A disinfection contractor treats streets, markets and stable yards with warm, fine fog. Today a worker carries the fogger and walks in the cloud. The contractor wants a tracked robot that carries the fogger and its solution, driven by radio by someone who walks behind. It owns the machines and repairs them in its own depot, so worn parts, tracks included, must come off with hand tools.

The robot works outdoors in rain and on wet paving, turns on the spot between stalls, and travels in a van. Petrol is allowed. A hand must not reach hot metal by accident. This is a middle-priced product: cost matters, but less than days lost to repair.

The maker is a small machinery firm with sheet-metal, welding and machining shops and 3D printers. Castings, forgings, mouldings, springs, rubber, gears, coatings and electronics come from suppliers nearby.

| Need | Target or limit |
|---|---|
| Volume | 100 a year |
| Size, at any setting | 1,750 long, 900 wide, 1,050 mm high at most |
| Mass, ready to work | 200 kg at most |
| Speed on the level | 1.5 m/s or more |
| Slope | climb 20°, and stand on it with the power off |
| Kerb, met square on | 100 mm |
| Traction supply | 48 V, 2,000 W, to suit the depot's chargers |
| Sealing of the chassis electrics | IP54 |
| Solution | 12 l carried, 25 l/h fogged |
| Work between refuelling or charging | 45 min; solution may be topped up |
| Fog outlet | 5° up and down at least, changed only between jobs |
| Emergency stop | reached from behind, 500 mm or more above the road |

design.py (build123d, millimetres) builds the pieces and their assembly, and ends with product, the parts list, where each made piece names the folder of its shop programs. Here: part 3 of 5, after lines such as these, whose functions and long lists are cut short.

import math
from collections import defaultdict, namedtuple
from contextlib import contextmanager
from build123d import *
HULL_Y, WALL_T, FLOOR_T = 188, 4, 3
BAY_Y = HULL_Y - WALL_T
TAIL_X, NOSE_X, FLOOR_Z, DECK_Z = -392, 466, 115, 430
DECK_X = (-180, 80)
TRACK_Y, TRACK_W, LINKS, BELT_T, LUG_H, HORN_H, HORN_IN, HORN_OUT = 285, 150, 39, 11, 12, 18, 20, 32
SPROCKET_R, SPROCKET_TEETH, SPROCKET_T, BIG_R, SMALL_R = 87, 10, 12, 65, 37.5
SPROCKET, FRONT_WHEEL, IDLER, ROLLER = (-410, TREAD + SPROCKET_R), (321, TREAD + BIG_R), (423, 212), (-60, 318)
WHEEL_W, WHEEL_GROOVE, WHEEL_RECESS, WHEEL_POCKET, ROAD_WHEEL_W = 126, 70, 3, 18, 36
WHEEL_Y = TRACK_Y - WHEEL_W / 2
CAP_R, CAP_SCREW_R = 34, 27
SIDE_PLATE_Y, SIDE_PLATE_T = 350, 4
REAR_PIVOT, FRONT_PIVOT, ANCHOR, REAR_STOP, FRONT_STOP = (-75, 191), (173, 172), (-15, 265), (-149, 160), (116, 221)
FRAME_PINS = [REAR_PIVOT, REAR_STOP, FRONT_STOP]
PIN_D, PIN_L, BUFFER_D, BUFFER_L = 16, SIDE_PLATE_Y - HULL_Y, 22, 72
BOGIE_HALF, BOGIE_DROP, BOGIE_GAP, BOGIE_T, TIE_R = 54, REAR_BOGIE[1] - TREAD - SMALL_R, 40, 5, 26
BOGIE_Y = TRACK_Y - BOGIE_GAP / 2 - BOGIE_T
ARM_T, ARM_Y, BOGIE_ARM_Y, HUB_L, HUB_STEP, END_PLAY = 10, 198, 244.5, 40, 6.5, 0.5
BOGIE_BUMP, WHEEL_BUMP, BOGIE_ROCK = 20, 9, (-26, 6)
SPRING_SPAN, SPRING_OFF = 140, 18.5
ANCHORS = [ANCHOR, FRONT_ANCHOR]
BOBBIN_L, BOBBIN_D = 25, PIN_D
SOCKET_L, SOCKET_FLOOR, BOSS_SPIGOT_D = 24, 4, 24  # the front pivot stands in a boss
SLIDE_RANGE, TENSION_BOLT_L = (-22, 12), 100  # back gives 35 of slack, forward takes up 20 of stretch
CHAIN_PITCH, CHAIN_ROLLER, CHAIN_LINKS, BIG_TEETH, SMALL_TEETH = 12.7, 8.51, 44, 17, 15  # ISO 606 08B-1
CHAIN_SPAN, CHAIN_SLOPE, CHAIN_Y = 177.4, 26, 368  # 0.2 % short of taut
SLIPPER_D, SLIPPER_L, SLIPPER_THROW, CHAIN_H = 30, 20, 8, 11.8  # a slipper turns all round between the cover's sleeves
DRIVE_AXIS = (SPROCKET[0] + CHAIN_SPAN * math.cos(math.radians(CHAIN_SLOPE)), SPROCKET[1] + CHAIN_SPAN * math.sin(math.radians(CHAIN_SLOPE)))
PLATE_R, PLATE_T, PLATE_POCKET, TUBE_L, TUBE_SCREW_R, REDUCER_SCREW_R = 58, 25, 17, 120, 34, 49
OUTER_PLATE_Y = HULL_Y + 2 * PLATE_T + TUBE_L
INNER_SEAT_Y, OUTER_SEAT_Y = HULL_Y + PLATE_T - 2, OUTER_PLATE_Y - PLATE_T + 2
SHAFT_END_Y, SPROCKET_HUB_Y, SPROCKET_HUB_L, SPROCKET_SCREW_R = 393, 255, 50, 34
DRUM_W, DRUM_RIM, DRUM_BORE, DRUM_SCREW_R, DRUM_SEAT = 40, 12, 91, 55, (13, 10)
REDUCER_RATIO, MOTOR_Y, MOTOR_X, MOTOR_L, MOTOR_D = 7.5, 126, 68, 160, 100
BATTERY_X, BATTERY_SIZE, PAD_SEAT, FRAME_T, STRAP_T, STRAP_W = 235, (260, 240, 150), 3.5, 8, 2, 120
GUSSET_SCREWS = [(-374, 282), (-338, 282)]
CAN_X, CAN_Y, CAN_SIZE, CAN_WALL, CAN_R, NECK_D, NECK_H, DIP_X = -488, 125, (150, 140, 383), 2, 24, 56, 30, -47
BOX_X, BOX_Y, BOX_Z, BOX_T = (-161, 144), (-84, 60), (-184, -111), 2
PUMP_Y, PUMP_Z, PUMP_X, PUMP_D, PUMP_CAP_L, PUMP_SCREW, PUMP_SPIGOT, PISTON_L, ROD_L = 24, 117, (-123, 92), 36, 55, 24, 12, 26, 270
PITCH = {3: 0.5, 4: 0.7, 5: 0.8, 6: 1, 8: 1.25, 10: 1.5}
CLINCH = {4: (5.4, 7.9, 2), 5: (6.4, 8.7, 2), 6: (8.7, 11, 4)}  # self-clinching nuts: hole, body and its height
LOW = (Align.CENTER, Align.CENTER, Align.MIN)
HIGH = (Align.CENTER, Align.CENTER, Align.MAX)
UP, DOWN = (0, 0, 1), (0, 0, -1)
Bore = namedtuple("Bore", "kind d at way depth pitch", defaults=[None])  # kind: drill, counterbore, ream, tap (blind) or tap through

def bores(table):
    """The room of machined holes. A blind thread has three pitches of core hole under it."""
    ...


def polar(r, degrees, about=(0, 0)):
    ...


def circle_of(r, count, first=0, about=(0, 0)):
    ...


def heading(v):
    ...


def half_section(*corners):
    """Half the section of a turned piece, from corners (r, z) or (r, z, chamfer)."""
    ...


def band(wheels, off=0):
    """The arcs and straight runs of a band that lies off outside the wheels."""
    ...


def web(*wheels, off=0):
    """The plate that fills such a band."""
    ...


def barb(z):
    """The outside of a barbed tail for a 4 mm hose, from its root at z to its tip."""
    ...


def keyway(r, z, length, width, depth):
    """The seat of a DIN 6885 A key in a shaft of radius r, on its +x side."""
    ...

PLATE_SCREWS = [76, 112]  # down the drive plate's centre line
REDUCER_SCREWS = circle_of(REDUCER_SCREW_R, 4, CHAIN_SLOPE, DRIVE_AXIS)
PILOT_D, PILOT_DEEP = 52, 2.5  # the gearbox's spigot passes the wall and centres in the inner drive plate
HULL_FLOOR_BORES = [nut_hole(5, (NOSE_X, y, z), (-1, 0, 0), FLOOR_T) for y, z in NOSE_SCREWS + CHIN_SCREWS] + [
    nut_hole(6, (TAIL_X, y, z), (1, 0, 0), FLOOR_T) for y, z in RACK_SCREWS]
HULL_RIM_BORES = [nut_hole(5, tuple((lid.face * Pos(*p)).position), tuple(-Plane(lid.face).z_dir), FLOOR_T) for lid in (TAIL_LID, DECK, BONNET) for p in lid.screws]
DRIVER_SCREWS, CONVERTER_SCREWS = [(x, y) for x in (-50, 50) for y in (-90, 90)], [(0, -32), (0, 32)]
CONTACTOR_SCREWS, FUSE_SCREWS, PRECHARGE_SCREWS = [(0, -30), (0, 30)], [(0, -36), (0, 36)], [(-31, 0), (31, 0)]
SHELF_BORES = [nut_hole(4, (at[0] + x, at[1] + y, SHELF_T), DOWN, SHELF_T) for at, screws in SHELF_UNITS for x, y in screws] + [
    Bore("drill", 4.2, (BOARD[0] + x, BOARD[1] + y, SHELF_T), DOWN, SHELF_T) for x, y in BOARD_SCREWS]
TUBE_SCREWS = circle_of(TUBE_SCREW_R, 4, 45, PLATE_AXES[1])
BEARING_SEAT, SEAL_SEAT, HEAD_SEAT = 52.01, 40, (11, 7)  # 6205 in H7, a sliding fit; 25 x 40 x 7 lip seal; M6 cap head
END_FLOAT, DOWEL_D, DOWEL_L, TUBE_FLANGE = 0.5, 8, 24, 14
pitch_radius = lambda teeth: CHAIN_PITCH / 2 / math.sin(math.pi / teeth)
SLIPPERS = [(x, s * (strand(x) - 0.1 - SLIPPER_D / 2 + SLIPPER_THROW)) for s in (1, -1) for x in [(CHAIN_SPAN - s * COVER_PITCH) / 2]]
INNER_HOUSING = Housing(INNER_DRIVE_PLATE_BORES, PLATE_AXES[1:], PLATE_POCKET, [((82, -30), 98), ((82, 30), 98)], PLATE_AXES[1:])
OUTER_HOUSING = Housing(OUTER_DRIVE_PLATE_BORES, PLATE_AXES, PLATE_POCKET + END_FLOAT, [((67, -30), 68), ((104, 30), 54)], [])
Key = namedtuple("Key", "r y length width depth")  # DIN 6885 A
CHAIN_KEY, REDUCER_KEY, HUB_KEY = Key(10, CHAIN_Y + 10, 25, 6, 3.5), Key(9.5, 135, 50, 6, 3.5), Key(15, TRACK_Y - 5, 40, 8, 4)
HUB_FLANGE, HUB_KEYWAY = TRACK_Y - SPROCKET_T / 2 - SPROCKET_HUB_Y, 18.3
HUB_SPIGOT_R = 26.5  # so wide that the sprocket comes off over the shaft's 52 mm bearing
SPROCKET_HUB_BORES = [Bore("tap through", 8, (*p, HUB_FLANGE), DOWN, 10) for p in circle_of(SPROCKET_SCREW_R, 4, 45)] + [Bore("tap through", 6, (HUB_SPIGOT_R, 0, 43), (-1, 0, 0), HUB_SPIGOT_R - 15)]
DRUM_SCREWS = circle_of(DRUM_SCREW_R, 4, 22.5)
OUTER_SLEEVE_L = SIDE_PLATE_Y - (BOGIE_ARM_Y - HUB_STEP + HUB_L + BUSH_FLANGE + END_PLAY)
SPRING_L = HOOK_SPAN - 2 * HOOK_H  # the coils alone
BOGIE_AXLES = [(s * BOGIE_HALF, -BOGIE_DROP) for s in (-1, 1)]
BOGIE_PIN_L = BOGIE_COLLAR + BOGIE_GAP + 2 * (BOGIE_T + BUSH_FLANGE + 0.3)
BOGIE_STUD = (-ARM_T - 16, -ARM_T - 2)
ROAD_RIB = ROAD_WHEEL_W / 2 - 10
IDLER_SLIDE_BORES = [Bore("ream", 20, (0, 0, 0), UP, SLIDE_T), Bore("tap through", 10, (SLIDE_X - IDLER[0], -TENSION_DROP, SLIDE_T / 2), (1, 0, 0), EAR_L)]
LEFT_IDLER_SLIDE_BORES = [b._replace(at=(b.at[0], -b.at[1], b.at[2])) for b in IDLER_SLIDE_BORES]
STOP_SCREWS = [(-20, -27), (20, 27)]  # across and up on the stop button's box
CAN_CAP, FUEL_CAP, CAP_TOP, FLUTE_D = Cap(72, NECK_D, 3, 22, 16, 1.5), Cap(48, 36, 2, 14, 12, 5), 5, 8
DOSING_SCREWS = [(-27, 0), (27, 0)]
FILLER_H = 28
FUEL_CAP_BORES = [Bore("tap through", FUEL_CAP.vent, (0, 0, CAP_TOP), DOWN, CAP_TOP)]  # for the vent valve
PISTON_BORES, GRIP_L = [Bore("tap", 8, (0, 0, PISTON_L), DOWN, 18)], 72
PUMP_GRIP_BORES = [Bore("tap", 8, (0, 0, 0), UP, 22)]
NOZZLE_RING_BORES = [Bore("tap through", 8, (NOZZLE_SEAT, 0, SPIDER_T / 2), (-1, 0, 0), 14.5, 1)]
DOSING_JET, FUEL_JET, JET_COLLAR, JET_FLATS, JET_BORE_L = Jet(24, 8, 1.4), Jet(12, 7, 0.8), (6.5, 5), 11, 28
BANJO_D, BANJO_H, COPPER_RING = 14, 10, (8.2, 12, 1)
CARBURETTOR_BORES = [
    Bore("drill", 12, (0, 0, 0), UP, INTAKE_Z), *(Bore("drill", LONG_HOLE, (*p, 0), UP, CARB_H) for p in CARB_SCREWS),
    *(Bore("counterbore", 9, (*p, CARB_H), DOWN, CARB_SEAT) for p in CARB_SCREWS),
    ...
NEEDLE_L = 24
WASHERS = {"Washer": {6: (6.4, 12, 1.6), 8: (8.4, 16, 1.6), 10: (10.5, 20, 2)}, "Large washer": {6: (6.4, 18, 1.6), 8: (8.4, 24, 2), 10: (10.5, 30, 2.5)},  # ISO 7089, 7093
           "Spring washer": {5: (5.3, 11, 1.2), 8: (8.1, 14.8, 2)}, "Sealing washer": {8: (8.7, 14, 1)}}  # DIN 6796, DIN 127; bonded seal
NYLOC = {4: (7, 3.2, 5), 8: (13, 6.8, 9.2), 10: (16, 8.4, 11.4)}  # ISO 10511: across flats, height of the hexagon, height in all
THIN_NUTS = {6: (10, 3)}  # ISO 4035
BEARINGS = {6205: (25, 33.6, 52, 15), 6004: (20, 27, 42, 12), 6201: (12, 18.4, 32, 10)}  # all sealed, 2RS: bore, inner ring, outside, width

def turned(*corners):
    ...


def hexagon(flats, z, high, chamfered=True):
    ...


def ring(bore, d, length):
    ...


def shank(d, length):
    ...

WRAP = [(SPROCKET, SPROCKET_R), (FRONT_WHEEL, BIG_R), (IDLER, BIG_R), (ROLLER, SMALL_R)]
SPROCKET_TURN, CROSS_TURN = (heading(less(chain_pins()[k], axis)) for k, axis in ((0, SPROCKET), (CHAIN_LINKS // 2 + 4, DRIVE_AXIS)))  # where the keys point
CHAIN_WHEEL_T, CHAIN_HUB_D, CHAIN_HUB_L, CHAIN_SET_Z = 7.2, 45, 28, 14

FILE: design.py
def make_chain_wheel(teeth):
    r, t, seat = pitch_radius(teeth), CHAIN_WHEEL_T / 2, 0.51 * CHAIN_ROLLER
    with BuildSketch() as gap:
        with BuildLine():
            ThreePointArc((r - 1.7, -4), (r - seat, 0), (r - 1.7, 4))
            Polyline((r - 1.7, 4), (r + 3, 6.6), (r + 3, -6.6), (r - 1.7, -4))
        make_face()
    with BuildPart() as wheel:
        revolve(half_section((10, -t), (r - 4, -t), (r + 2.6, 1.6 - t), (r + 2.6, t - 1.6), (r - 4, t), (CHAIN_HUB_D / 2, t), (CHAIN_HUB_D / 2, CHAIN_HUB_L - t), (10, CHAIN_HUB_L - t)), Axis.Z)
        with BuildSketch():
            with PolarLocations(0, teeth):
                add(gap.sketch)
        extrude(amount=t, both=True, mode=Mode.SUBTRACT)
        Box(12.8, CHAIN_KEY.width, 2 * CHAIN_HUB_L, align=(Align.MIN, Align.CENTER, Align.CENTER), mode=Mode.SUBTRACT)
        add(bores(CHAIN_WHEEL_BORES), mode=Mode.SUBTRACT)
    return wheel.part


CHAIN_WHEEL_BORES = [Bore("tap through", 6, (CHAIN_HUB_D / 2, 0, CHAIN_SET_Z), (-1, 0, 0), 13)]


def make_track():
    line = Wire(band(WRAP, BELT_T / 2))
    pitch = line.length / LINKS
    meshed = line.param_at_point(polar(SPROCKET_R + BELT_T / 2, SPROCKET_TURN + 2 * 360 / SPROCKET_TEETH, SPROCKET))  # a hole lies on a tooth here

    def links(shift):
        """A place for each link: x along the belt, y inward."""
        runs = [(meshed + (k + shift) / LINKS) % 1 for k in range(LINKS)]
        return [Location(line @ run, (0, 0, heading(tuple(line % run)))) for run in runs]

    face = BELT_T / 2
    with BuildPart() as lug:
        with BuildSketch(Plane.XY.offset(9)):
            Polygon((-23, 4.5 - face), (-15, -face - LUG_H), (15, -face - LUG_H), (23, 4.5 - face), align=None)
        extrude(amount=TRACK_W / 2 - 10)
    with BuildPart() as horn:
        with BuildSketch(Plane.XY.offset(HORN_IN)):
            Polygon((-13, 1), (13, 1), (5, face + HORN_H), (-5, face + HORN_H), align=None)
        extrude(amount=HORN_OUT - HORN_IN)
    with BuildPart() as track:
        with BuildSketch():
            add(web(*WRAP, off=BELT_T))
            add(web(*WRAP), mode=Mode.SUBTRACT)
        extrude(amount=TRACK_W / 2, both=True)
        add([at * lug.part for at in links(0.25)] + [at * Rot(Y=180) * lug.part for at in links(0.75)])
        add([at * Rot(Y=side) * horn.part for at in links(0.5) for side in (0, 180)])
        with Locations(links(0)):
            Box(26, 2 * BELT_T, SPROCKET_T + 4, mode=Mode.SUBTRACT)
        split(bisect_by=Plane.XZ, keep=Keep.BOTTOM)  # the lugs lie flat on the ground
    return track.part


FLANGE_SCREWS, MOTOR_SHAFT = [(x, y) for x in (-40, 40) for y in (-40, 40)], 19
REDUCER_BORES = [*(Bore("tap", 8, (*p, 0), DOWN, 18) for s in (-1, 1) for p in circle_of(REDUCER_SCREW_R, 4, s * CHAIN_SLOPE)),
                 *(Bore("tap through", 6, (MOTOR_X, x, MOTOR_Y - BAY_Y + y), (-1, 0, 0), 12) for x, y in FLANGE_SCREWS)]


def make_reducer_case():  # z = 0 lies on the hull's side
    spigot = WALL_T + PILOT_DEEP - 0.2
    with BuildPart() as case:
        revolve(half_section((17.6, 0), (20.5, 0), (20.5, spigot), (PILOT_D / 2 - 0.01, spigot, 0.4), (PILOT_D / 2 - 0.01, 0), (56, 0, 1), (56, -24), (48, -28), (48, -92), (54, -96), (54, -106, 2), (30, -106), (26, -114), (0, -114), (0, -90), (17.6, -90)), Axis.Z)
        inlet = Plane.YZ.offset(MOTOR_X) * Pos(0, MOTOR_Y - BAY_Y)
        with BuildSketch(Plane(inlet)):
            RectangleRounded(MOTOR_D, MOTOR_D, 8)
        extrude(amount=-12)
        with Locations(inlet):
            Cylinder(33, 40, align=HIGH)
            Cylinder(15.1, MOTOR_X, align=HIGH, mode=Mode.SUBTRACT)
        add(bores(REDUCER_BORES), mode=Mode.SUBTRACT)
    return case.part


def keyed_sleeve(d, low, high):
    with BuildPart() as sleeve:
        revolve(half_section((MOTOR_SHAFT / 2, low, 0.5), (d / 2, low), (d / 2, high), (MOTOR_SHAFT / 2, high, 0.5)), Axis.Z)
        with Locations((0, 0, low)):
            Box(MOTOR_SHAFT / 2 + 2.8, REDUCER_KEY.width, high - low, align=(Align.MIN, Align.CENTER, Align.MIN), mode=Mode.SUBTRACT)
    return sleeve.part


def make_reducer_output():
    return keyed_sleeve(35, -89.8, -0.5)


def make_reducer_input():
    return keyed_sleeve(30, 18.5 - MOTOR_X, -0.5)


BRAKE_SCREWS, BRAKE_L = circle_of(45, 3, 60), 49.8
MOTOR_BORES = [Bore("tap", 5, (*p, MOTOR_L), DOWN, 12) for p in BRAKE_SCREWS]
MOTOR_KEYS, MOTOR_OUTLET = [Key(MOTOR_SHAFT / 2, z, CHAIN_KEY.length, 6, 3.5) for z in (-22, MOTOR_L + 17)], (MOTOR_D / 2 + 12, 0, 125)


def make_motor_stator():
    r = MOTOR_D / 2
    with BuildPart() as stator:
        revolve(half_section((10, 0), (r, 0), (r, MOTOR_L, 1), (10, MOTOR_L), (10, 126), (27, 126), (27, 24), (10, 24)), Axis.Z)
        with Locations((0, 0, 75)):
            with PolarLocations(r, 24):  # cooling ribs
                Box(7, 6, 110, mode=Mode.SUBTRACT)
        with BuildSketch():
            RectangleRounded(MOTOR_D, MOTOR_D, 8)
            Circle(10, mode=Mode.SUBTRACT)
            with Locations(*FLANGE_SCREWS):
                Circle(3.3, mode=Mode.SUBTRACT)
        extrude(amount=10)
        with Locations(MOTOR_OUTLET):
            Box(20, 30, 40, align=(Align.MAX, Align.CENTER, Align.CENTER))
        add(bores(MOTOR_BORES), mode=Mode.SUBTRACT)
    return stator.part


def make_motor_rotor():
    r = MOTOR_SHAFT / 2 - 0.01
    with BuildPart() as rotor:
        revolve(half_section((0, -38), (r, -38, 1), (r, 24.3), (26.5, 24.3), (26.5, 125.7), (r, 125.7), (r, MOTOR_L + 32, 1), (0, MOTOR_L + 32)), Axis.Z)
        add([keyway(*key) for key in MOTOR_KEYS], mode=Mode.SUBTRACT)
    return rotor.part


def make_brake_body():
    with BuildPart() as body:
        add([ring(31, 103, 7), turned((15.5, 14.1), (51, 14.1), (51, 20), (51.5, 20), (51.5, BRAKE_L, 1), (32, BRAKE_L), (32, BRAKE_L - 1), (15.5, BRAKE_L - 1))])
        with Locations(*BRAKE_SCREWS):
            Cylinder(4.5, 15, align=LOW)
            Cylinder(5.3 / 2, BRAKE_L, align=LOW, mode=Mode.SUBTRACT)
    return body.part


def make_brake_disc():  # as released
    with BuildPart() as disc:
        add([keyed_sleeve(30, 7.3, 27), turned((14, 7.3), (39.5, 7.3), (39.5, 13.8), (14, 13.8))])
    return disc.part


# ======================================================================== Bought: electrics

FOOT_T, STUD_H = 4, 8
Unit = namedtuple("Unit", "foot body screws studs")  # sizes of its foot and of the body on it; its screws; its terminals, on top
DRIVER_PLUGS = [(-52, -50, 3), (-52, 0, 2), (-52, 50, 3), *((52, y, 1) for y in (-40, 0, 40, 65))]  # place and leads: right motor, supply, left motor; Hall, commands, Hall, enable
DRIVER_UNIT = Unit((130, 190), (130, 166, 38), DRIVER_SCREWS, [(x, y + 11 * (k - (leads - 1) / 2)) for x, y, leads in DRIVER_PLUGS for k in range(leads)])
CONVERTER_UNIT = Unit((58, 74), (58, 54, 28), CONVERTER_SCREWS, [(-21, 18), (-21, 0), (21, 18)])
CONTACTOR_UNIT = Unit((30, 72), (48, 48, 56), CONTACTOR_SCREWS, [(12, 12), (12, -12), (-14, 0)])
FUSE_UNIT = Unit((26, 84), (26, 60, 16), FUSE_SCREWS, [(0, 20), (0, -20)])
PRECHARGE_UNIT = Unit((72, 20), (50, 20, 12), PRECHARGE_SCREWS, [(-15, 0), (15, 0)])
IGNITER_UNIT = Unit((96, 20), (72, 40, 24), [(-42, 0), (42, 0)], [(-26, -10), (-26, 10)])
TERMINAL_UNIT = Unit((20, 92), (20, 70, 8), [(0, -40), (0, 40)], [(0, 9 * k - 27) for k in range(7)])
BATTERY_STUDS = [(-105, 70), (-105, -70), (-105, 0)]  # plus, minus and the charging lead


def foot(size, screws):
    with BuildPart() as piece:
        with BuildSketch():
            RectangleRounded(*size, 3)
            with Locations(*screws):
                Circle(2.25, mode=Mode.SUBTRACT)
        extrude(amount=FOOT_T)
    return piece.part


def make_unit(unit, fins=0, plugs=()):
    """Its leads end on studs, or in plugs that a cut corner keys to their sockets."""
    top = FOOT_T + unit.body[2]
    with BuildPart() as piece:
        add(foot(unit.foot, unit.screws))
        with BuildSketch():
            RectangleRounded(*unit.body[:2], 3)
        extrude(amount=top)
        for wall, high in ((1.5, STUD_H / 2), (0, STUD_H)):
            with BuildSketch(Plane.XY.offset(top)):
                for x, y, leads in plugs:
                    a, b = 6 + wall, 5.5 * leads + 2 + wall
                    with Locations((x, y)):
                        Polygon((-a, -b), (a, -b), (a, b - 4), (a - 4, b), (-a, b), align=None)
                if not plugs:
                    with Locations(*unit.studs):
                        Circle(3)
            extrude(amount=high)
        if fins:
            with Locations((0, 0, top)):
                with GridLocations(8, 0, fins, 1):
                    Box(2, unit.body[1], STUD_H, align=LOW)
    return piece.part


def make_battery():
    with BuildPart() as battery:
        Box(*BATTERY_SIZE, align=LOW)
        fillet(battery.edges(), 5)
        with Locations([(*p, BATTERY_SIZE[2]) for p in BATTERY_STUDS]):
            Cylinder(9, 3, align=LOW)
            Cylinder(4, STUD_H, align=LOW)
    return battery.part


def make_receiver():
    with BuildPart() as receiver:
        Box(28, 45, 16, align=LOW)
        fillet(receiver.edges().filter_by(Axis.Z), 3)
    return receiver.part


STOP_BOX, STOP_BOX_H, STOP_BASE_H, STOP_WALL = 68, 53, 27, 2.5
STOP_ENTRY = Bore("tap through", 20, (0, -STOP_BOX / 2, STOP_BASE_H / 2 + 1), (0, 1, 0), 8, 1.5)


def stop_shell(low, high, room):
    with BuildPart() as shell:
        with BuildSketch(Plane.XY.offset(low)):
            RectangleRounded(STOP_BOX, STOP_BOX, 5)
        extrude(amount=high - low)
        with BuildSketch(Plane.XY.offset(room)):
            RectangleRounded(STOP_BOX - 2 * STOP_WALL, STOP_BOX - 2 * STOP_WALL, 5 - STOP_WALL)
        extrude(amount=high - low - STOP_WALL, mode=Mode.SUBTRACT)
    return shell.part


def make_stop_box():
    with BuildPart() as box:
        add(stop_shell(0, STOP_BASE_H, STOP_WALL))
        with Locations((0, -STOP_BOX / 2, 0)):
            Box(25, STOP_ENTRY.depth, STOP_BASE_H, align=(Align.CENTER, Align.MIN, Align.MIN))
        add(bores([STOP_ENTRY, *(Bore("drill", 4.5, (*p, 0), UP, STOP_WALL) for p in STOP_SCREWS)]), mode=Mode.SUBTRACT)
    return box.part


def make_stop_lid():
    """With the button's collar and its contact blocks; z = 0 is its face."""
    with BuildPart() as lid:
        add(stop_shell(STOP_BASE_H - STOP_BOX_H, 0, STOP_BASE_H - STOP_BOX_H))
        fillet(lid.edges().group_by(Axis.Z)[-1], 2)
        add(turned((0, 0), (14.75, 0), (14.75, 11, 1), (9.2, 11), (9.2, 5), (0, 5)))
        Box(20, 30, 40, align=HIGH)
    return lid.part


def make_stop_head():
    with BuildPart() as head:
        add(turned((0, 10.2), (9, 10.2), (9, 20), (20, 20, 1), (20, 39), (0, 39)))
        fillet(head.edges().sort_by(Axis.Z)[-1], 9)
    return head.part


HARNESS_PLUG_L = 55


def make_harness_socket():
    with BuildPart() as socket:
        add([shank(16, 10), hexagon(20, 0, 3, False), turned((0, 3), (7.5, 3), (7.5, 13), (6, 13), (6, 4), (0, 4))])
    return socket.part


def make_harness_plug():
    return turned((0, 5), (6, 5, 0.5), (6, 13), (10, 13, 1), (10, 44, 2), (7, 44), (7, HARNESS_PLUG_L, 1), (0, HARNESS_PLUG_L))


ISOLATOR_STUDS = [(-12, 0, -48), (12, 0, -48)]


def make_isolator_body():
    with BuildPart() as body:
        add(turned((0, -38), (25, -38, 2), (25, -FLOOR_T), (11, -FLOOR_T), (11, 14, 1), (5.1, 14), (5.1, 0), (0, 0)))
        with Locations(*ISOLATOR_STUDS):
            Cylinder(4, 10, align=LOW)
    return body.part


def make_handle(stem, z, span, high):
    """The wing of a switch or tap, on a stem that begins at z = 0."""
    with BuildPart() as handle:
        add(turned((0, 0), (stem / 2, 0), (stem / 2, z), (stem / 2 + 3, z), (stem / 2 + 3, z + high, 1), (0, z + high)))
        with BuildSketch(Plane.XY.offset(z + 1)):
            SlotOverall(span, stem / 2 + 2)
        extrude(amount=high - 1)
    return handle.part


def make_charge_socket():
    return turned((0, -14), (10, -14, 0.7), (10, 0), (12, 0), (12, 2), (10, 2), (10, 9, 0.7), (8, 9), (8, 1), (0, 1))


def make_socket_cap():
    return turned((9.7, 2), (12, 2), (12, 11.5, 1), (0, 11.5), (0, 9), (9.7, 9))


def make_drain_plug():  # its flat head lies on the hull's floor; the labyrinth inside isn't drawn
    with BuildPart() as plug:
        add([shank(12, 10), turned((0, 0), (9, 0), (9, 1.5, 0.5), (0, 1.5))])
    return plug.part


AERIAL_LEAN, AERIAL_KNEE = 17, 12


def make_aerial():
    with BuildPart() as aerial:
        add([shank(10, 10), hexagon(16, 0, 5)])
        with Locations((0, 0, AERIAL_KNEE)):
            Sphere(8)
        with Locations(Location((0, 0, AERIAL_KNEE), (0, -AERIAL_LEAN, 0))):
            add(turned((0, 0), (7, 0), (7, 46), (5, 50), (5, 76), (1.25, 82), (1.25, 150), (0, 150)))
    return aerial.part


# ======================================================================== Bought: the fogger's valves, pumps and fittings


def tail(at, way):
    """A tail for a 4 mm hose."""
    return Plane(at, z_dir=way).location * turned((0, -3), (2.4, -3), *barb(0)[1:], (0, 10))


VALVE_SCREWS, VALVE_PORT_Z = [(0, -18), (0, 18)], 14
VALVE_PORTS = [((-12, -6, VALVE_PORT_Z), (-1, 0, 0)), ((-12, 6, VALVE_PORT_Z), (-1, 0, 0)), ((12, 0, VALVE_PORT_Z), (1, 0, 0))]


def make_solenoid_unit():  # a valve or metering pump, with a twin port on one side
    with BuildPart() as valve:
        add(foot((24, 46), VALVE_SCREWS))
        Box(24, 24, 22, align=LOW)
        add([turned((0, 22), (11, 22), (11, 46, 1), (0, 46)), *(tail(*port) for port in VALVE_PORTS)])
    return valve.part


AIR_PORT = ((-35, 0, 18), (-1, 0, 0))


def make_air_pump():
    with BuildPart() as pump:
        add(foot((30, 54), [(0, -22), (0, 22)]))
        Box(30, 20, 10, align=LOW)
        with Locations(Plane.YZ * Pos(0, AIR_PORT[0][2])):
            add(turned((0, -35), (15, -35, 1), (15, -8), (13.5, -8), (13.5, 35, 1), (0, 35)))
        add(tail(*AIR_PORT))
    return pump.part


DOSING_PORTS = [((s * 9, 0, -24), DOWN) for s in (-1, 1)]


def make_dosing_pump():
    with BuildPart() as pump:
        with BuildSketch():
            add([web(((0, 0), 23), (p, 6)) for p in DOSING_SCREWS])
            with Locations(*DOSING_SCREWS):
                Circle(2.25, mode=Mode.SUBTRACT)
        extrude(amount=FOOT_T)
        add([turned((0, -24), (20, -24, 1), (20, 0), (21, 0), (21, 36, 1.5), (6, 36), (6, 39, 1), (0, 39)), *(tail(*port) for port in DOSING_PORTS)])
    return pump.part


TAP_PORTS = [((s * 5, 0, -20), DOWN) for s in (-1, 1)]


def make_tap_body():
    with BuildPart() as body:
        add([turned((0, -20), (9, -20, 1), (9, -BOX_T), (5, -BOX_T), (5, 8, 0.5), (3.05, 8), (3.05, 0), (0, 0)), *(tail(*port) for port in TAP_PORTS)])
    return body.part


def make_hose_fitting():
    with BuildPart() as fitting:
        add([shank(5, 4.5), hexagon(8, 0, 4), turned((0, 4), (2.4, 4), *barb(8)[1:], (0, 18))])
        Cylinder(1.25, 40, mode=Mode.SUBTRACT)
    return fitting.part


def make_inlet_valve():
    with BuildPart() as valve:
        add([turned((0, -7), (2.5, -7, 0.5), (2.5, 0), (0, 0)), hexagon(8, 0, 7)])
        Cylinder(1.5, 20, mode=Mode.SUBTRACT)
    return valve.part


TEE_PORTS = [((5, 0, 7), (1, 0, 0)), ((0, 5, 7), (0, 1, 0))]


def make_hose_tee():
    with BuildPart() as tee:
        add([shank(5, 4.5), hexagon(10, 0, 11), *(tail(*port) for port in TEE_PORTS)])
    return tee.part


def make_hose_clip():  # it sits on the hose behind the barb of a tail, whose root is z = 0
    with BuildPart() as clip:
        with BuildSketch(Plane.XY.offset(0.5)):
            Circle(3.6)
            with Locations((-1.5, 0), (1.5, 0)):
                Rectangle(0.6, 6, align=(Align.CENTER, Align.MIN))
            Circle(3, mode=Mode.SUBTRACT)
        extrude(amount=5)
    return clip.part


FLAME_SWITCH_L = 36


def make_flame_switch():
    with BuildPart() as switch:
        add([shank(18, 12), hexagon(24, 0, 9), turned((0, 9), (11.5, 9), (11.5, FLAME_SWITCH_L, 2), (0, FLAME_SWITCH_L))])
    return switch.part


def make_screw_plug():
    with BuildPart() as plug:
        add([shank(18, 12), turned((0, 0), (11.5, 0), (11.5, 4, 0.5), (0, 4))])
        add(hexagon(8, -3.5, 8, False), mode=Mode.SUBTRACT)
    return plug.part


PLUG_H, PLUG_CAP_SPOUT = 58, (30, 0, 53)

def make_spark_plug():  # M14 x 1.25, 19 reach
    with BuildPart() as plug:
        add([turned((0, -22), (1.2, -22), (1.2, -19), (7, -19, 0.8), (7, 0), (9.5, 0), (9.5, 8), (5.3, 8), (5.3, PLUG_H - 10, 1.5), (3, PLUG_H - 10), (3, PLUG_H, 1), (0, PLUG_H)), hexagon(16, 8, 8)])
    return plug.part


def make_plug_cap():  # it is stretched over the plug's insulator and terminal, and the lead goes into its spout; z = 0 is the plug's seat
    with BuildPart() as cap:
        add(turned((0, 24), (9, 24, 1), (9, PLUG_H + 5, 3), (0, PLUG_H + 5)))
        with BuildSketch(Plane(PLUG_CAP_SPOUT, z_dir=(-1, 0, 0))):
            Circle(5.5)
        extrude(amount=PLUG_CAP_SPOUT[0])
        revolve(half_section((0, 24), (5.1, 24), (5.1, PLUG_H - 10), (2.9, PLUG_H - 10), (2.9, PLUG_H), (0, PLUG_H)), Axis.Z, mode=Mode.SUBTRACT)
        add(bores([Bore("drill", 5, PLUG_CAP_SPOUT, (-1, 0, 0), PLUG_CAP_SPOUT[0])]), mode=Mode.SUBTRACT)
    return cap.part


# ======================================================================== Parts list

STEEL, SHAFT_STEEL, STAINLESS, ALLOY, SHEET_ALLOY = "mild steel S235", "steel C45", "stainless steel 304", "aluminium 6061-T6", "aluminium 5052-H32"
ACETAL, BRASS = "acetal (POM)", "brass C360"
BLACK, BLACK_ANODISED, GOLD, BLUE = "#151517 paint", "#151517 anodised aluminium", "#b8964e metal", "#1f3fb4 anodised aluminium"
PIECES = {}


def made(material, finish, *names, **more):
    for name in names:
        PIECES[name] = {"folder": name.lower().replace(" ", "_"), "material": material, "finish": finish, **more}


def bought(name, sold_as, material=None, finish=None, grams=None, **more):
    PIECES[name] = {"bought": sold_as, **{k: v for k, v in (("material", material), ("finish", finish), ("grams", grams)) if v}, **more}


def thread(male, d, pitch, first, last):
    return {"male": male, "d": d, "pitch": pitch, "from": [0, 0, first], "to": [0, 0, last]}


def tapped(table):
    return [{"male": False, "d": b.d, "pitch": b.pitch or PITCH[b.d], "from": list(b.at), "to": list(Vector(b.at) + Vector(b.way) * b.depth)} for b in table if b.kind.startswith("tap")]


made(STEEL, BLACK, "Hull floor", "Hull rim", "Battery frame", "Nose panel", "Chin plate", "Cover face", "Cover band", "Cover sleeve",
     "Pivot boss", "Arm hub", "Bogie plate", "Tray", "Can keeper", "Gusset", "Stop arm", "Post", "Hoop", "Cradle", "Pivot block", "Pivot pad", "Saddle", "Saddle sleeve")
made("structural steel S355", BLACK, "Hull side", "Rear arm", "Middle arm", "Front arm", "Rack frame")
made("alloy steel 42CrMo4", "zinc steel", "Pivot pin", "Anchor pin")
made("alloy steel 42CrMo4", "zinc steel", "Bogie pin", threads=[thread(True, 10, PITCH[10], *BOGIE_STUD)])
made(STEEL, "zinc steel", "Nut plate", "Tension lug", "Spring bobbin", "Bearing spacer", "Inner sleeve", "Outer sleeve", "Guide sleeve")
made(SHAFT_STEEL, "zinc steel", "Cross shaft", "Sprocket shaft", "Sprocket hub", "Frame pin", "Stub axle", "Bogie tie", "Road axle")
made("spring steel", BLACK, "Rear spring", "Bogie spring", "Front spring")
made(ALLOY, BLACK, "Deck", "Deck pad", "Side plate")
made("aluminium 7075-T6", BLACK_ANODISED, "Track sprocket")
made(SHEET_ALLOY, BLACK, "Tail lid", "Bonnet")
made(SHEET_ALLOY, "aluminium", "Shelf", "Battery strap")
made(ALLOY, BLACK_ANODISED, "Inner drive plate", "Outer drive plate", "Drive tube", "Roller boss", "Hub cap")
made(ALLOY, BLACK_ANODISED, "Idler slide", threads=tapped(IDLER_SLIDE_BORES))
made(ALLOY, BLACK_ANODISED, "Left idler slide", threads=tapped(LEFT_IDLER_SLIDE_BORES))
made(ALLOY, "aluminium", "Shelf pillar", "Intake ring")
made(ALLOY, BLUE, "Manifold")
made(ALLOY, BLUE, "Carburettor", threads=tapped([b for b in CARBURETTOR_BORES if b.d in (6, 8)]))
made(ACETAL, "#151517 plastic", "Big wheel", "Top roller", "Road wheel")
made(ACETAL, "#151517 plastic", "Pump grip", threads=tapped(PUMP_GRIP_BORES))
made(ACETAL, "white plastic", "Piston", threads=tapped(PISTON_BORES))
made(ACETAL, "#151517 plastic", "Fuel cap", threads=[thread(False, FUEL_CAP.thread, FUEL_CAP.pitch, -FUEL_CAP.deep, -2 * FUEL_CAP.pitch), *tapped(FUEL_CAP_BORES)])
made("HDPE", "#151517 plastic", "Sprocket drum")
made("phenolic laminate", "#5a3a22 plastic", "Chain slipper", "Carburettor gasket")
made("foam", "black foam", "Tail gasket", "Deck gasket", "Bonnet gasket")
made("rubber FKM", "black rubber", "Fuel seal")
made("foam", "dark grey foam", "Battery pad")
made("FR4", "green plastic", "Control board")
made(STAINLESS, GOLD, "Fogger pan", "Fogger hood", "Pump post", "Pump barrel", "Fuel tank", "Tank end", "Tank outlet", "Tank hanger", "Chamber guard", "Guard strip", "Barrel guard", "Muzzle guard", "Guard spacer", "Pipe keeper")
made(STAINLESS, GOLD, "Filler neck", threads=[thread(True, FUEL_CAP.thread, FUEL_CAP.pitch, FILLER_H - 12, FILLER_H)])
made(STAINLESS, "stainless steel", "Jacket", "Saddle ring", "End ring", "Front disc", "Muzzle tube", "Guard collar", "Rear disc", "Chamber head", "Chamber", "Chamber cone", "Resonator", "Swirl insert", "Valve stop")
made(STAINLESS, "stainless steel", "Nozzle ring", threads=tapped(NOZZLE_RING_BORES))
made(STAINLESS, "stainless steel", "Pump rod", threads=[thread(True, 8, PITCH[8], 0, 20), thread(True, 8, PITCH[8], ROD_L - 24, ROD_L)])
made(ALLOY, GOLD, "Pump guide", "Pump foot")
made("stainless steel 316", "stainless steel", "Dosing nozzle", threads=[thread(True, 8, 1, -DOSING_JET.shank, -BANJO_H)])
made("stainless steel 316", "stainless steel", "Banjo", "Solution pipe", "Pipe tail")
made("brass C260", "brass", "Air tube")
made(BRASS, "brass", "Fuel jet", threads=[thread(True, 8, 1, -FUEL_JET.shank, -2)])
made(BRASS, "brass", "Needle", threads=[thread(True, 6, PITCH[6], 4, NEEDLE_L + 2)])
made("copper", "copper", "Neck gasket")
made("PTFE", "white plastic", "Diaphragm", flexible=True)
made("PA12", "#1f3fb4 plastic", "Intake cover")

REDUCER = f"right-angle gearbox {REDUCER_RATIO}:1, hollow shafts 19, 90 N m"
MOTOR, BRAKE = "brushless motor 48 V 1000 W, 1500 rpm, with Hall sensors", "spring-applied brake 8 N m, 24 V 25 W, bore 19"
STOP, SWITCH = "emergency stop station 68 x 68, IP65, latching 40 mm mushroom button, 2 NC, 6 A", "battery isolator switch 100 A 48 V"
SOCKET, AERIAL_NAME, GLAND = "GX20 charging socket, 2 pins, 10 A", "2.4 GHz whip aerial, M10 bulkhead", "cable gland M20 x 1.5, nylon, IP68"
TAP, DOSING = "panel tap for 4 mm hose, PTFE seat", "diaphragm dosing pump 24 V 10 W, 42 l/h, with a built-in bypass valve that opens at 1 bar"
CAN, HARNESS = "blow-moulded canister 7 l with vented screw cap", "M12 panel socket, A-coded, 8 pins, 2 A, IP67"
bought("Track", f"endless rubber track {TRACK_W} x 58.4 x {LINKS}, aramid cord", "rubber", "#2a2827 rubber", 6500)
bought("Chain", f"roller chain 08B-1, {CHAIN_LINKS} pitches", "steel", "steel", 390)
bought("Big chain wheel", f"chain sprocket 08B-1, {BIG_TEETH} teeth, bore 20, keyed", SHAFT_STEEL, "steel", 380, threads=tapped(CHAIN_WHEEL_BORES))
bought("Small chain wheel", f"chain sprocket 08B-1, {SMALL_TEETH} teeth, bore 20, keyed", SHAFT_STEEL, "steel", 341, threads=tapped(CHAIN_WHEEL_BORES))
bought("Reducer case", REDUCER, "aluminium A380", "grey paint", 2600, threads=tapped(REDUCER_BORES))
bought("Reducer output", REDUCER, "steel", "steel", 460)
bought("Reducer input", REDUCER, "steel", "steel", 155)
bought("Motor stator", MOTOR, "aluminium and electrical steel", "black paint", 4200, threads=tapped(MOTOR_BORES))
bought("Motor rotor", MOTOR, "steel", "steel", 1700)
bought("Brake body", BRAKE, STEEL, "zinc steel", 1787)
bought("Brake disc", BRAKE, "steel", "steel", 144)
for key, name in ((CHAIN_KEY, "Short key"), (REDUCER_KEY, "Long key"), (HUB_KEY, "Hub key")):
    bought(name, f"parallel key DIN 6885 A {key.width} x {min(key.width, 7)} x {key.length}", SHAFT_STEEL, "steel", round(0.0075 * key.width * min(key.width, 7) * key.length, 1))
for number in BEARINGS:
    bought(f"Inner ring {number}", f"BEARING {number}")
    bought(f"Outer ring {number}", f"BEARING {number}")
bought("Shaft seal", "rotary shaft seal 25 x 40 x 7, type AS, nbr", "rubber", "black rubber", 11.8)
bought("Arm bush", "flanged sintered bush 16 x 22 x 16, flange 28 x 3", "sintered bronze", "bronze", 23.6)
bought("Bogie bush", "flanged sintered bush 12 x 18 x 8, flange 24 x 3", "sintered bronze", "bronze", 11.4)
bought("Buffer", f"polyurethane sleeve 15.5 x {BUFFER_D} x {BUFFER_L}, 90 Shore A", "rubber", "black rubber", 16)
bought("Tension bolt", f"socket cap screw M10 x {TENSION_BOLT_L}, DIN 912, threaded to the head, 8.8", "bolt steel 23MnB4", "zinc steel", 62, threads=[thread(True, 10, PITCH[10], -TENSION_BOLT_L, 0)])
bought("Dowel", f"ISO2338 {DOWEL_D}x{DOWEL_L}")
bought("Battery", "lithium battery 48 V 30 Ah with protection board, thermistor and a charging lead fused 10 A", "ABS", "#28508c plastic", 11000)
bought("Motor driver", "dual brushless driver 48 V 2 x 50 A, with keyed plugs, speed loop, enable input and stall and heat cut-outs", "aluminium", "aluminium", 1300)
bought("Converter", "DC converter 48 V to 24 V 10 A, potted, input lead fused 10 A", "aluminium", "aluminium", 260)
bought("Contactor", "DC contactor 100 A, coil 24 V 5 W", "PA6", "black plastic", 330)
bought("Pre-charge resistor", "wirewound resistor 47 ohm 50 W in an aluminium case", "aluminium", "aluminium", 35)
bought("Fuse holder", "bolt-down fuse holder with 80 A 58 V fuse", "PA6", "black plastic", 70)
bought("Receiver", "radio receiver 2.4 GHz, 9 channels, 5 V, with fail-safe", "ABS", "black plastic", 15)
bought("Standoff", "STANDOFF M3x12")
bought("Stop box", STOP, "PC", "dark grey plastic", 50, threads=tapped([STOP_ENTRY]))
bought("Stop lid", STOP, "PC", "yellow plastic", 75)
bought("Stop head", STOP, "PA6", "red plastic", 14)
bought("Harness socket", HARNESS, "brass", "chrome", 22, threads=[thread(True, 16, 1.5, -10, 0), thread(False, 12, 1, 4, 13)])
bought("Harness nut", HARNESS, "brass", "chrome", 4, threads=[thread(False, 16, 1.5, 0, 4)])
bought("Harness plug", "M12 cable plug, A-coded, 8 pins, 2 A, IP67", "PA6", "black plastic", 22, threads=[thread(True, 12, 1, 5, 13)])
bought("Isolator body", SWITCH, "PA6", "black plastic", 110, threads=[thread(True, 22, 1.5, -FLOOR_T, 13)])
bought("Isolator nut", SWITCH, "PA6", "black plastic", 4, threads=[thread(False, 22, 1.5, 0, 6)])
bought("Isolator key", SWITCH, "PA6", "red plastic", 12)
bought("Charge socket", SOCKET, "zinc", "chrome", 22, threads=[thread(True, 20, 1, -14, 0)])
bought("Socket cap", "rubber dust cap for a GX20 socket", "rubber", "black rubber", 3)
bought("Socket nut", SOCKET, "zinc", "chrome", 5, threads=[thread(False, 20, 1, 0, 6)])
bought("Aerial", AERIAL_NAME, "brass", "chrome", 45, threads=[thread(True, 10, 1, -10, 0)])
bought("Aerial nut", AERIAL_NAME, "brass", "chrome", 3, threads=[thread(False, 10, 1, 0, 4)])
bought("Cable gland", GLAND, "PA6", "black plastic", 13, threads=[thread(True, 20, 1.5, -8, 0)])
bought("Gland nut", GLAND, "PA6", "black plastic", 2, threads=[thread(False, 20, 1.5, 0, 6)])
DRAIN_PLUG = "drain plug M12 x 1.5 with flat head, labyrinth, seal and nut, nylon, IP54"
bought("Drain plug", DRAIN_PLUG, "PA6", "black plastic", 3, threads=[thread(True, 12, 1.5, -10, 0)])
bought("Drain nut", DRAIN_PLUG, "PA6", "black plastic", 1, threads=[thread(False, 12, 1.5, 0, 5)])
bought("Large grommet", "rubber grommet for a 25 hole in 2 mm sheet, bore 19", "rubber FKM", "black rubber", 3)
bought("Can", CAN, "HDPE", "#ececf6 plastic", 480, threads=[thread(True, NECK_D, CAN_CAP.pitch, CAN_SIZE[2] + NECK_H - 21, CAN_SIZE[2] + NECK_H)])  # drilled for the dip hose
bought("Can cap", CAN, "HDPE", "#ff7a10 plastic", 40, threads=[thread(False, CAN_CAP.thread, CAN_CAP.pitch, -CAN_CAP.deep, -2 * CAN_CAP.pitch)])
bought("Can grommet", "rubber grommet for a 12 hole in a 2 mm wall, bore 6", "rubber EPDM", "black rubber", 1)
bought("Igniter", "spark igniter 24 V 10 W, 15 kV", "PBT", "black plastic", 120)
bought("Air pump", "diaphragm air pump 24 V 6 W, with non-return valve", "steel", "zinc steel", 95)
bought("Fuel pump", "solenoid metering pump for petrol 24 V 5 W, 2 l/h, shut when off, with filter and twin non-return outlet", "brass", "brass", 110)
bought("Solution valve", "solenoid valve 24 V 5 W, normally closed, EPDM seat, twin inlet, with strainer", "stainless steel 316", "stainless steel", 110)
bought("Terminal strip", "barrier terminal strip, 7 poles, 10 A", "PA6", "black plastic", 35)
bought("Dosing pump", DOSING, "PP", "black plastic", 210)
bought("Tap body", TAP, "stainless steel 316", "stainless steel", 35, threads=[thread(True, 10, 1, -BOX_T, 8)])
bought("Tap nut", TAP, "stainless steel 316", "stainless steel", 3, threads=[thread(False, 10, 1, 0, 4)])
bought("Fuel tap handle", TAP, "PA6", "red plastic", 4)
bought("Solution tap handle", TAP, "PA6", "#12a050 plastic", 4)
bought("Hose fitting", "hose tail M5 for 4 mm hose, with non-return valve", "brass", "chrome", 3.4, threads=[thread(True, 5, 0.8, -4.5, 0)])
bought("Inlet valve", "non-return valve M5 that opens inward, with gauze", "brass", "brass", 3, threads=[thread(True, 5, 0.8, -7, 0)])
bought("Vent valve", "petrol tank vent valve M5 with flame gauze: lets air in, shuts against liquid, relieves at 0.3 bar", "brass", "brass", 3, threads=[thread(True, 5, 0.8, -7, 0)])
bought("Hose tee", "banjo tee M5 for two 4 mm hoses, with a non-return valve in its stem", "brass", "chrome", 9, threads=[thread(True, 5, 0.8, -4.5, 0)])
bought("Hose clip", "spring band hose clip for a 6 mm hose", "stainless spring steel 301", "stainless steel", 0.6)
bought("Copper ring", "sealing ring DIN 7603 A 8 x 12 x 1", "copper", "copper", 0.5)
bought("Flame switch", "pressure switch M18 x 1.5, 0.1 bar, 24 V 2 A, for 200 C, with non-return valve and bleed: it opens 0.3 s after the pulses stop", STAINLESS, "stainless steel", 90,
       threads=[thread(True, 18, 1.5, -12, 0)])
bought("Screw plug", "screw plug DIN 908 M18 x 1.5", "steel", "zinc steel", 31.8, threads=[thread(True, 18, 1.5, -12, 0)])
bought("Spark plug", "spark plug M14 x 1.25, reach 19", "steel and ceramic", "white ceramic", 45, threads=[thread(True, 14, 1.25, -19, 0)])
bought("Plug cap", "right-angle spark plug cap with terminal clip and 5 kohm suppressor, for a 5 mm lead", "silicone", "black rubber", 12)
bought("Spring washer M8", "spring lock washer M8, DIN 127 B, 8.1 x 14.8 x 2", "spring steel", "zinc steel", 1.8)
bought("Spring washer M5", "conical spring washer M5, DIN 6796, 5.3 x 11 x 1.2", "spring steel", "blackened steel", 0.7)
bought("Sealing washer M8", "bonded sealing washer M8, 8.7 x 14 x 1", "steel", "zinc steel", 0.7)
for d in CLINCH:
    bought(f"Clinch nut M{d}", f"CLINCH M{d}")
for d in THIN_NUTS:
    bought(f"Thin nut M{d}", f"ISO4035 M{d}")
bought("Weld nut", "hexagon weld nut DIN 929 M8", STEEL, BLACK, 5.9, threads=[thread(False, 8, PITCH[8], 0, 6.5)])
bought("Stud", "STUD M4x12")
bought("Lid spacer", "spacer ring 5.3 x 10 x 2", "aluminium", "aluminium", 0.3)
bought("Piston ring", "ORING 29x2.5")
for d in NYLOC:
    bought(f"Nyloc nut M{d}", f"ISO10511 M{d}")
for d in WASHERS["Washer"]:
    bought(f"Washer M{d}", f"ISO7089 M{d}")
for d, (bore, across, t) in WASHERS["Large washer"].items():
    bought(f"Large washer M{d}", f"large washer ISO 7093 M{d}, {across} x {t}", "steel", "zinc steel", round(0.0062 * (across**2 - bore**2) * t, 1))


# ======================================================================== Assembly: each copy's place, body and turn in the order

PLACES, BODIES = defaultdict(list), defaultdict(list, hull=[])
JOINS, JOINTS, STOPS, COUPLES, SPRINGS, DRIVES, CABLES, ORDER = [], [], [], [], [], [], [], [[]]
FLIP, AHEAD, BACK, ACROSS = Rot(X=180), (1, 0, 0), (-1, 0, 0), (0, 1, 0)
SCREW_STANDARDS = {"Button": "ISO7380", "Cap": "ISO4762", "Set": "ISO4026"}


def frame(origin, z, x=None):
    return Plane(origin, x_dir=x, z_dir=z).location


def toward(at, way=UP):
    return [round(v, 6) for v in (at * Pos(way)).position - at.position]


def point(at, *local):
    return [round(v, 3) for v in (at * Pos(*local or (0, 0, 0))).position]


def fit(name, at, body="hull"):
    PLACES[name].append(at)
    BODIES[body].append(f"{name}-{len(PLACES[name])}")
    return BODIES[body][-1]


def put(copies, way=None, travel=0, **more):
    ORDER[-1].append({"put": copies, **({"from": list(way), "travel": travel} if way else {}), **more})
    return copies


def mount(name, at, travel=0, body="hull", way=UP):
    """Fit one copy, which comes from its own +z or from another way of its own."""
    return put([fit(name, at, body)], toward(at, way) if travel else None, travel)[0]


@contextmanager
def group(name, way=None, travel=0, **more):
    ORDER.append([])
    yield
    steps = ORDER.pop()
    ORDER[-1].append({"group": name, "steps": steps})
    put([f"@{name}"], way, travel, **more)


def join(how, first, *others):
    JOINS.extend([other, first, how] for other in others)


def through_hatch(way, clear=80):
    """The way out of the hull for what sits on the inside of a wall."""
    return {"path": [[clear * v for v in way], [0, 0, 400]]}


def screws(kind, d, length, places, body="hull", washer=None, inside=False):
    """Screws on the faces at places, which all look the same way; each goes in with thread lock, or on the hot engine with ceramic paste. Gives the screws, or their washers."""
    name, way = f"{kind} screw M{d}x{length}", toward(places[0])
    bought(name, f"{SCREW_STANDARDS[kind]} M{d}x{length}", finish="zinc steel")
    way_in = through_hatch(way) if inside else {"way": way, "travel": length + 12}
    washers = washer and put([fit(f"{washer} M{d}", at, body) for at in places], **way_in)
    rise = Pos(Z=WASHERS[washer][d][2] if washer else 0)
    fitted = put([fit(name, at * rise, body) for at in places], **way_in)
    return washers or fitted


def clinch(sheet, at, table, body="hull", travel=10, inside=False):
    """Press a nut into each of the table's nut holes."""
    for b, d in ((b, d) for b in table for d in CLINCH if b.d == CLINCH[d][0]):
        seat = at * frame(b.at, b.way) * Pos(Z=b.depth)
        way_in = through_hatch(toward(seat), travel) if inside else {"way": toward(seat), "travel": travel}
        join("press", sheet, *put([fit(f"Clinch nut M{d}", seat, body)], **way_in))


def bearing(number, at, inner_body, outer_body, way=UP, travel=40):
    rings = [fit(f"Inner ring {number}", at, inner_body), fit(f"Outer ring {number}", at, outer_body)]
    return put(rings, toward(at, way), travel)


def joint(name, on, at, axis=ACROSS, kind="hinge", moves=None, **more):
    JOINTS.append({"name": name, "type": kind, "on": on, "moves": moves or name, "at": point(at), "axis": list(axis), **more})


def stop(name, at, *between):
    STOPS.append({"joint": name, "at": at, "between": list(between)})


class Side:
    """One side of the chassis. Places on it take a point (x, z), a distance from the centre plane and a turn in side view."""

    def __init__(self, name, sign):
        self.name, self.sign, self.way, self.wheels = name, sign, (0, sign, 0), {}

    def facing(self, way, p, y, turn):
        return Pos(p[0], self.sign * y, p[1]) * Rot(X=-90 * way) * Rot(Z=-way * turn)

    def out(self, p, y, turn=0):
        return self.facing(self.sign, p, y, turn)

    def into(self, p, y, turn=0):
        return self.facing(-self.sign, p, y, turn)

    def plate(self, name, p, y, t, travel=0, body="hull"):
        """A flat piece that is drawn in side view, from y outward."""
        return put([fit(name, self.facing(-1, p, y if self.sign < 0 else y + t, 0), body)], self.way if travel else None, travel)[0]


SIDES = [Side("right", -1), Side("left", 1)]
ORIGIN = (0, 0)


def weld_hull():
    floor = mount("Hull floor", Location())
    clinch(floor, Location(), HULL_FLOOR_BORES, inside=True)
    join("weld", floor, mount("Battery frame", Pos(BATTERY_X, 0, FLOOR_Z + FLOOR_T), 350))
    with group("rim", UP, 150):
        rim = mount("Hull rim", Location())
        clinch(rim, Location(), HULL_RIM_BORES, travel=130)
    for side in SIDES:
        with group(f"{side.name} wall", side.way, 50):
            wall = side.plate("Hull side", ORIGIN, BAY_Y, WALL_T)
            join("weld", wall, mount("Pivot boss", side.out(FRONT_PIVOT, HULL_Y), 15, way=DOWN), *(mount("Weld nut", side.into(p, BAY_Y), 10) for p in GUSSET_SCREWS))
        join("weld", wall, floor, rim)


def fit_pins(side):
    side.pins = {p: mount(name, side.out(p, HULL_Y), 40) for name, places in (("Frame pin", FRAME_PINS), ("Anchor pin", ANCHORS), ("Pivot pin", [FRONT_PIVOT])) for p in places}
    screws("Button", 8, 16, [side.into(p, BAY_Y) for p in FRAME_PINS + ANCHORS], washer="Washer", inside=True)
    screws("Button", 8, 20, [side.into(FRONT_PIVOT, HULL_Y - SOCKET_L - SOCKET_FLOOR)], washer="Washer", inside=True)
    side.buffers = {p: mount("Buffer", side.out(p, HULL_Y), 180) for p in (REAR_STOP, FRONT_STOP)}
    for p, buffer in side.buffers.items():
        join("press", side.pins[p], buffer)


def fit_gearmotor(side, cross, rotor):
    case, motor = side.out(DRIVE_AXIS, BAY_Y), frame((DRIVE_AXIS[0] + MOTOR_X, side.sign * MOTOR_Y, DRIVE_AXIS[1]), AHEAD, (0, -side.sign, 0))
    with group(f"{side.name} gearmotor", path=[[0, -88 * side.sign, 0], [0, 0, 60], [DECK_X[1] + 80 - DRIVE_AXIS[0], 0, 0], [0, 0, 300]]):
        _, output, inlet = put([fit("Reducer case", case), fit("Reducer output", case * Rot(Z=-side.sign * CROSS_TURN), cross), fit("Reducer input", motor, rotor)])
        with group(f"{side.name} motor", AHEAD, 60):
            parts = put([fit("Motor stator", motor), fit("Motor rotor", motor, rotor)])
            join("press", parts[1], *(mount("Short key", motor * Pos(key.r - key.depth, 0, key.y), 70, rotor, AHEAD) for key in MOTOR_KEYS))
        screws("Cap", 6, 20, [motor * Pos(*p, 10) for p in FLANGE_SCREWS])
        put([fit("Brake body", motor * Pos(Z=MOTOR_L)), fit("Brake disc", motor * Pos(Z=MOTOR_L), rotor)], AHEAD, 50)
        screws("Cap", 5, 60, [motor * Pos(*p, MOTOR_L + BRAKE_L) for p in BRAKE_SCREWS])
    joint(rotor, "hull", motor, AHEAD)
    COUPLES.append({"follows": rotor, "drive": cross, "ratio": REDUCER_RATIO, "between": [inlet, output], "unit": True})
    # 6.4 N m at the motor, 8.5:1 in all and 88 % through gearbox and chain; 176 rpm is 1.7 m/s
    DRIVES.append({"joint": f"{side.name} track", "by": parts, "rated": 48, "peak": 90, "speed": 1058, "brake": True})
    side.motor = motor


def fit_drive(side):
    """Each bearing is pressed on its shaft by its inner ring, and then slides into its plate."""
    sprocket, cross, rotor = (f"{side.name} {name}" for name in ("track", "cross shaft", "rotor"))
    inner, outer = side.out(SPROCKET, HULL_Y, CHAIN_SLOPE), side.into(SPROCKET, OUTER_PLATE_Y, CHAIN_SLOPE)
    slow, fast, spacer_at = side.out(SPROCKET, 0, SPROCKET_TURN), side.out(DRIVE_AXIS, 0, CROSS_TURN), side.out(DRIVE_AXIS, HULL_Y + PLATE_T, CHAIN_SLOPE)

    def house(name, at, housing):
        plate = mount(name, at)
        join("press", plate, *(mount("Shaft seal", at * Pos(*axis, 0.5), 40) for axis in housing.sealed))
        return plate

    def press_bearing(shaft, at, body, way):
        y = OUTER_SEAT_Y if way == UP else INNER_SEAT_Y - BEARINGS[6205][3]
        join("press", shaft, bearing(6205, at * Pos(Z=y), body, "hull", way, 120)[0])

    def key(name, shaft, at, size, body):
        join("press", shaft, mount(name, at * Pos(size.r - size.depth, 0, size.y), 30, body, AHEAD))

    def dowel(z):
        return mount("Dowel", spacer_at * Pos(TUBE_SCREW_R, 0, z - DOWEL_L / 2), 20)

    with group(f"{side.name} inner housing", side.way, 100):
        plate = house("Inner drive plate", inner, INNER_HOUSING)
        with group(cross, side.way, 130):
            cross_shaft = mount("Cross shaft", fast, 0, cross)
            press_bearing(cross_shaft, fast, cross, DOWN)
        join("press", plate, dowel(0))
        spacer = mount("Drive tube", spacer_at, 200)
        screws("Cap", 6, 30, [inner * Pos(*p, HEAD_SEAT[1]) * FLIP for p in TUBE_SCREWS])
        join("press", spacer, dowel(TUBE_L))
        press_bearing(cross_shaft, fast, cross, UP)
        key("Long key", cross_shaft, fast, REDUCER_KEY, cross)
    screws("Cap", 8, 25, [side.into(polar(-d, CHAIN_SLOPE, DRIVE_AXIS), BAY_Y) for d in PLATE_SCREWS], washer="Washer", inside=True)
    fit_gearmotor(side, cross, rotor)
    screws("Cap", 8, 45, [side.out(p, HULL_Y + PLATE_T) for p in REDUCER_SCREWS])
    with group(f"{side.name} sprocket", side.way, 160):
        shaft = mount("Sprocket shaft", slow, 0, sprocket)
        key("Hub key", shaft, slow, HUB_KEY, sprocket)
        hub = slow * Pos(Z=SPROCKET_HUB_Y)
        mount("Sprocket hub", hub, 150, sprocket)
        side.sprocket = mount("Track sprocket", hub * Pos(Z=HUB_FLANGE), 130, sprocket)
        screws("Cap", 8, 20, [hub * Pos(*p, HUB_FLANGE + SPROCKET_T) for p in circle_of(SPROCKET_SCREW_R, 4, 45)], sprocket)
        screws("Set", 6, 6, [hub * frame(SPROCKET_HUB_BORES[-1].at, AHEAD) * Pos(Z=24 - HUB_SPIGOT_R)], sprocket)  # sunk, down to the key
        for drum in (hub * Pos(Z=HUB_FLANGE + SPROCKET_T), hub * Pos(Z=HUB_FLANGE) * FLIP):
            mount("Sprocket drum", drum, 120, sprocket)
            screws("Cap", 6, 40, [drum * Pos(*p, DRUM_W - DRUM_SEAT[1]) for p in DRUM_SCREWS], sprocket, "Washer")
        for way in (DOWN, UP):
            press_bearing(shaft, slow, sprocket, way)
    with group(f"{side.name} outer housing", side.way, 80):
        house("Outer drive plate", outer, OUTER_HOUSING)
    screws("Cap", 6, 30, [outer * Pos(*p, HEAD_SEAT[1]) * FLIP for p in TUBE_SCREWS])
    wheels = []
    for name, axle, at, body in (("Big chain wheel", shaft, slow, sprocket), ("Small chain wheel", cross_shaft, fast, cross)):
        key("Short key", axle, at, CHAIN_KEY, body)
        wheels.append(mount(name, at * Pos(Z=CHAIN_Y), 40, body))
        screws("Set", 6, 10, [at * Pos(Z=CHAIN_Y) * frame(CHAIN_WHEEL_BORES[0].at, AHEAD)], body)
        joint(body, "hull", at * Pos(Z=TRACK_Y))
    chain = put([fit("Chain", side.facing(-1, ORIGIN, CHAIN_Y, 0))], in_place="wound")[0]
    COUPLES.append({"follows": cross, "drive": sprocket, "between": wheels[::-1], "belt": chain})
    seats = [outer * Pos(*p) * Rot(Z=math.copysign(90, p[1])) * FLIP for p in SLIPPERS]
    put([fit("Chain slipper", at * Pos(X=-SLIPPER_THROW)) for at in seats], side.way, 40)
    screws("Button", 8, 40, [at * Pos(Z=SLIPPER_L) for at in seats], washer="Washer")


def fit_spool(side, name, p, body, on, track, lift):
    """A twin wheel with its bearings, screw and cap, on a stub axle that is there. The slack track is lifted so far that its horns clear the tyre."""
    at, body = side.out(p, WHEEL_Y), f"{side.name} {body}"
    with group(body, side.way, 140, aside={track: [lift[0], 0, lift[1]]}):
        wheel = mount(name, at, 0, body)
        first = bearing(6004, at * Pos(Z=WHEEL_W - WHEEL_POCKET), on, body)
        mount("Bearing spacer", at * Pos(Z=WHEEL_POCKET), 120, on, DOWN)
        second = bearing(6004, at * Pos(Z=WHEEL_POCKET - 12), on, body, DOWN)  # pressed by both rings until it meets the spacer
    join("press", wheel, first[1], second[1])
    screws("Button", 8, 20, [at * Pos(Z=WHEEL_W - WHEEL_POCKET + 12)], on, "Large washer")
    cap = at * Pos(Z=WHEEL_W - WHEEL_RECESS)
    mount("Hub cap", cap, 20, body)
    screws("Button", 5, 16, [cap * Pos(*q, 4) for q in circle_of(CAP_SCREW_R, 4, 45)], body)
    joint(body, on, side.out(p, TRACK_Y))
    side.wheels[body] = wheel


def fit_bogie(side, p, body, on, arm_copy):
    def plate(y, outward):
        cheek = side.plate("Bogie plate", p, y, BOGIE_T, 70 * outward, body)
        bush = side.out(p, y + BOGIE_T) if outward else side.into(p, y)
        join("press", cheek, mount("Bogie bush", bush, 20, body))

    axles = [(p[0] + x, p[1] + z) for x, z in BOGIE_AXLES]
    tie_at, outer_face = (p[0], p[1] + TIE_R), BOGIE_Y + 2 * BOGIE_T + BOGIE_GAP
    with group(body, side.way, 90):
        plate(BOGIE_Y, False)
        for k, q in enumerate(axles, 1):
            at, name = side.out(q, TRACK_Y), f"{body} wheel {k}"
            with group(name, side.way, 20):
                wheel = mount("Road wheel", at, 0, name)
                first = bearing(6201, at * Pos(Z=-ROAD_RIB - 10), body, name, DOWN)
                axle = mount("Road axle", at, 50, body)
                second = bearing(6201, at * Pos(Z=ROAD_RIB), body, name)
            join("press", wheel, first[1], second[1])
            join("press", axle, first[0], second[0])
            joint(name, body, at)
            side.wheels[name] = wheel
        screws("Button", 6, 12, [side.into(q, BOGIE_Y) for q in axles], body)
        tie = mount("Bogie tie", side.out(tie_at, BOGIE_Y + BOGIE_T), 70, body)
        plate(outer_face - BOGIE_T, True)
        screws("Button", 6, 12, [side.out(q, outer_face) for q in axles], body)
        screws("Button", 6, 12, [side.out(tie_at, outer_face)], body, "Large washer")
    screws("Button", 6, 12, [side.out(p, BOGIE_ARM_Y + ARM_T + BOGIE_PIN_L)], on, "Large washer")
    joint(body, on, side.out(p, TRACK_Y), range=list(BOGIE_ROCK), after={on: BOGIE_BUMP}, holds_by="load")
    for end in BOGIE_ROCK:
        stop(body, end, tie, arm_copy)


def fit_arm(side, name, pivot, y, end, spring, lever, anchor, outward, buffer, bump, droop=0):
    """A sprung arm on its pivot; its spring lies outward or inward of it. A bogie hangs on it if it swings clockwise, or else the front wheel."""
    body, hub_y, trailing = f"{side.name} {name.lower()}", y - HUB_STEP, bump > 0
    bobbin = side.out(lever, y + ARM_T) if outward else side.into(lever, y)
    with group(body, side.way, 180):
        hub = mount("Arm hub", side.out(pivot, hub_y), 0, body)
        plate = side.plate(name, pivot, y, ARM_T, 50, body)
        join("weld", hub, plate)
        join("press", hub, mount("Arm bush", side.into(pivot, hub_y), 25, body), mount("Arm bush", side.out(pivot, hub_y + HUB_L), 25, body))
        mount("Bogie pin" if trailing else "Stub axle", side.out(end, y + ARM_T), 30, body)
        if trailing:
            mount("Washer M10", side.into(end, y), 25, body)
            mount("Nyloc nut M10", side.into(end, y - WASHERS["Washer"][10][2]), 25, body)
        else:
            screws("Button", 10, 20, [side.into(end, y)], body, "Large washer")
        mount("Spring bobbin", bobbin, 20, body)
        screws("Button", 8, 35, [bobbin * Pos(Z=BOBBIN_L)], body)
    # The spring pulls the arm down against the ground, and with the robot lifted against the track or the buffer; without droop its range begins as it stands loaded
    joint(body, "hull", side.out(pivot, y), range=sorted((droop, bump)), holds_by="load")
    stop(body, bump, plate, side.buffers[buffer])
    if droop:
        stop(body, droop, plate, side.buffers[buffer])
    hook = Vector(point(bobbin, 0, 0, SPRING_OFF))
    along = Vector(anchor[0] - lever[0], 0, anchor[1] - lever[1]).normalized()
    first = hook + along * (SPRING_SPAN - SPRING_L) / 2
    coil = put([fit(spring, frame(first, along))], side.way, 170)[0]
    SPRINGS.append({"copy": coil, "from": [body, list(first)], "to": ["hull", list(first + along * SPRING_L)]})
    if trailing:
        mount("Outer sleeve", side.out(pivot, SIDE_PLATE_Y - OUTER_SLEEVE_L), 90)
        fit_bogie(side, end, f"{body.removesuffix(' arm')} bogie", body, plate)
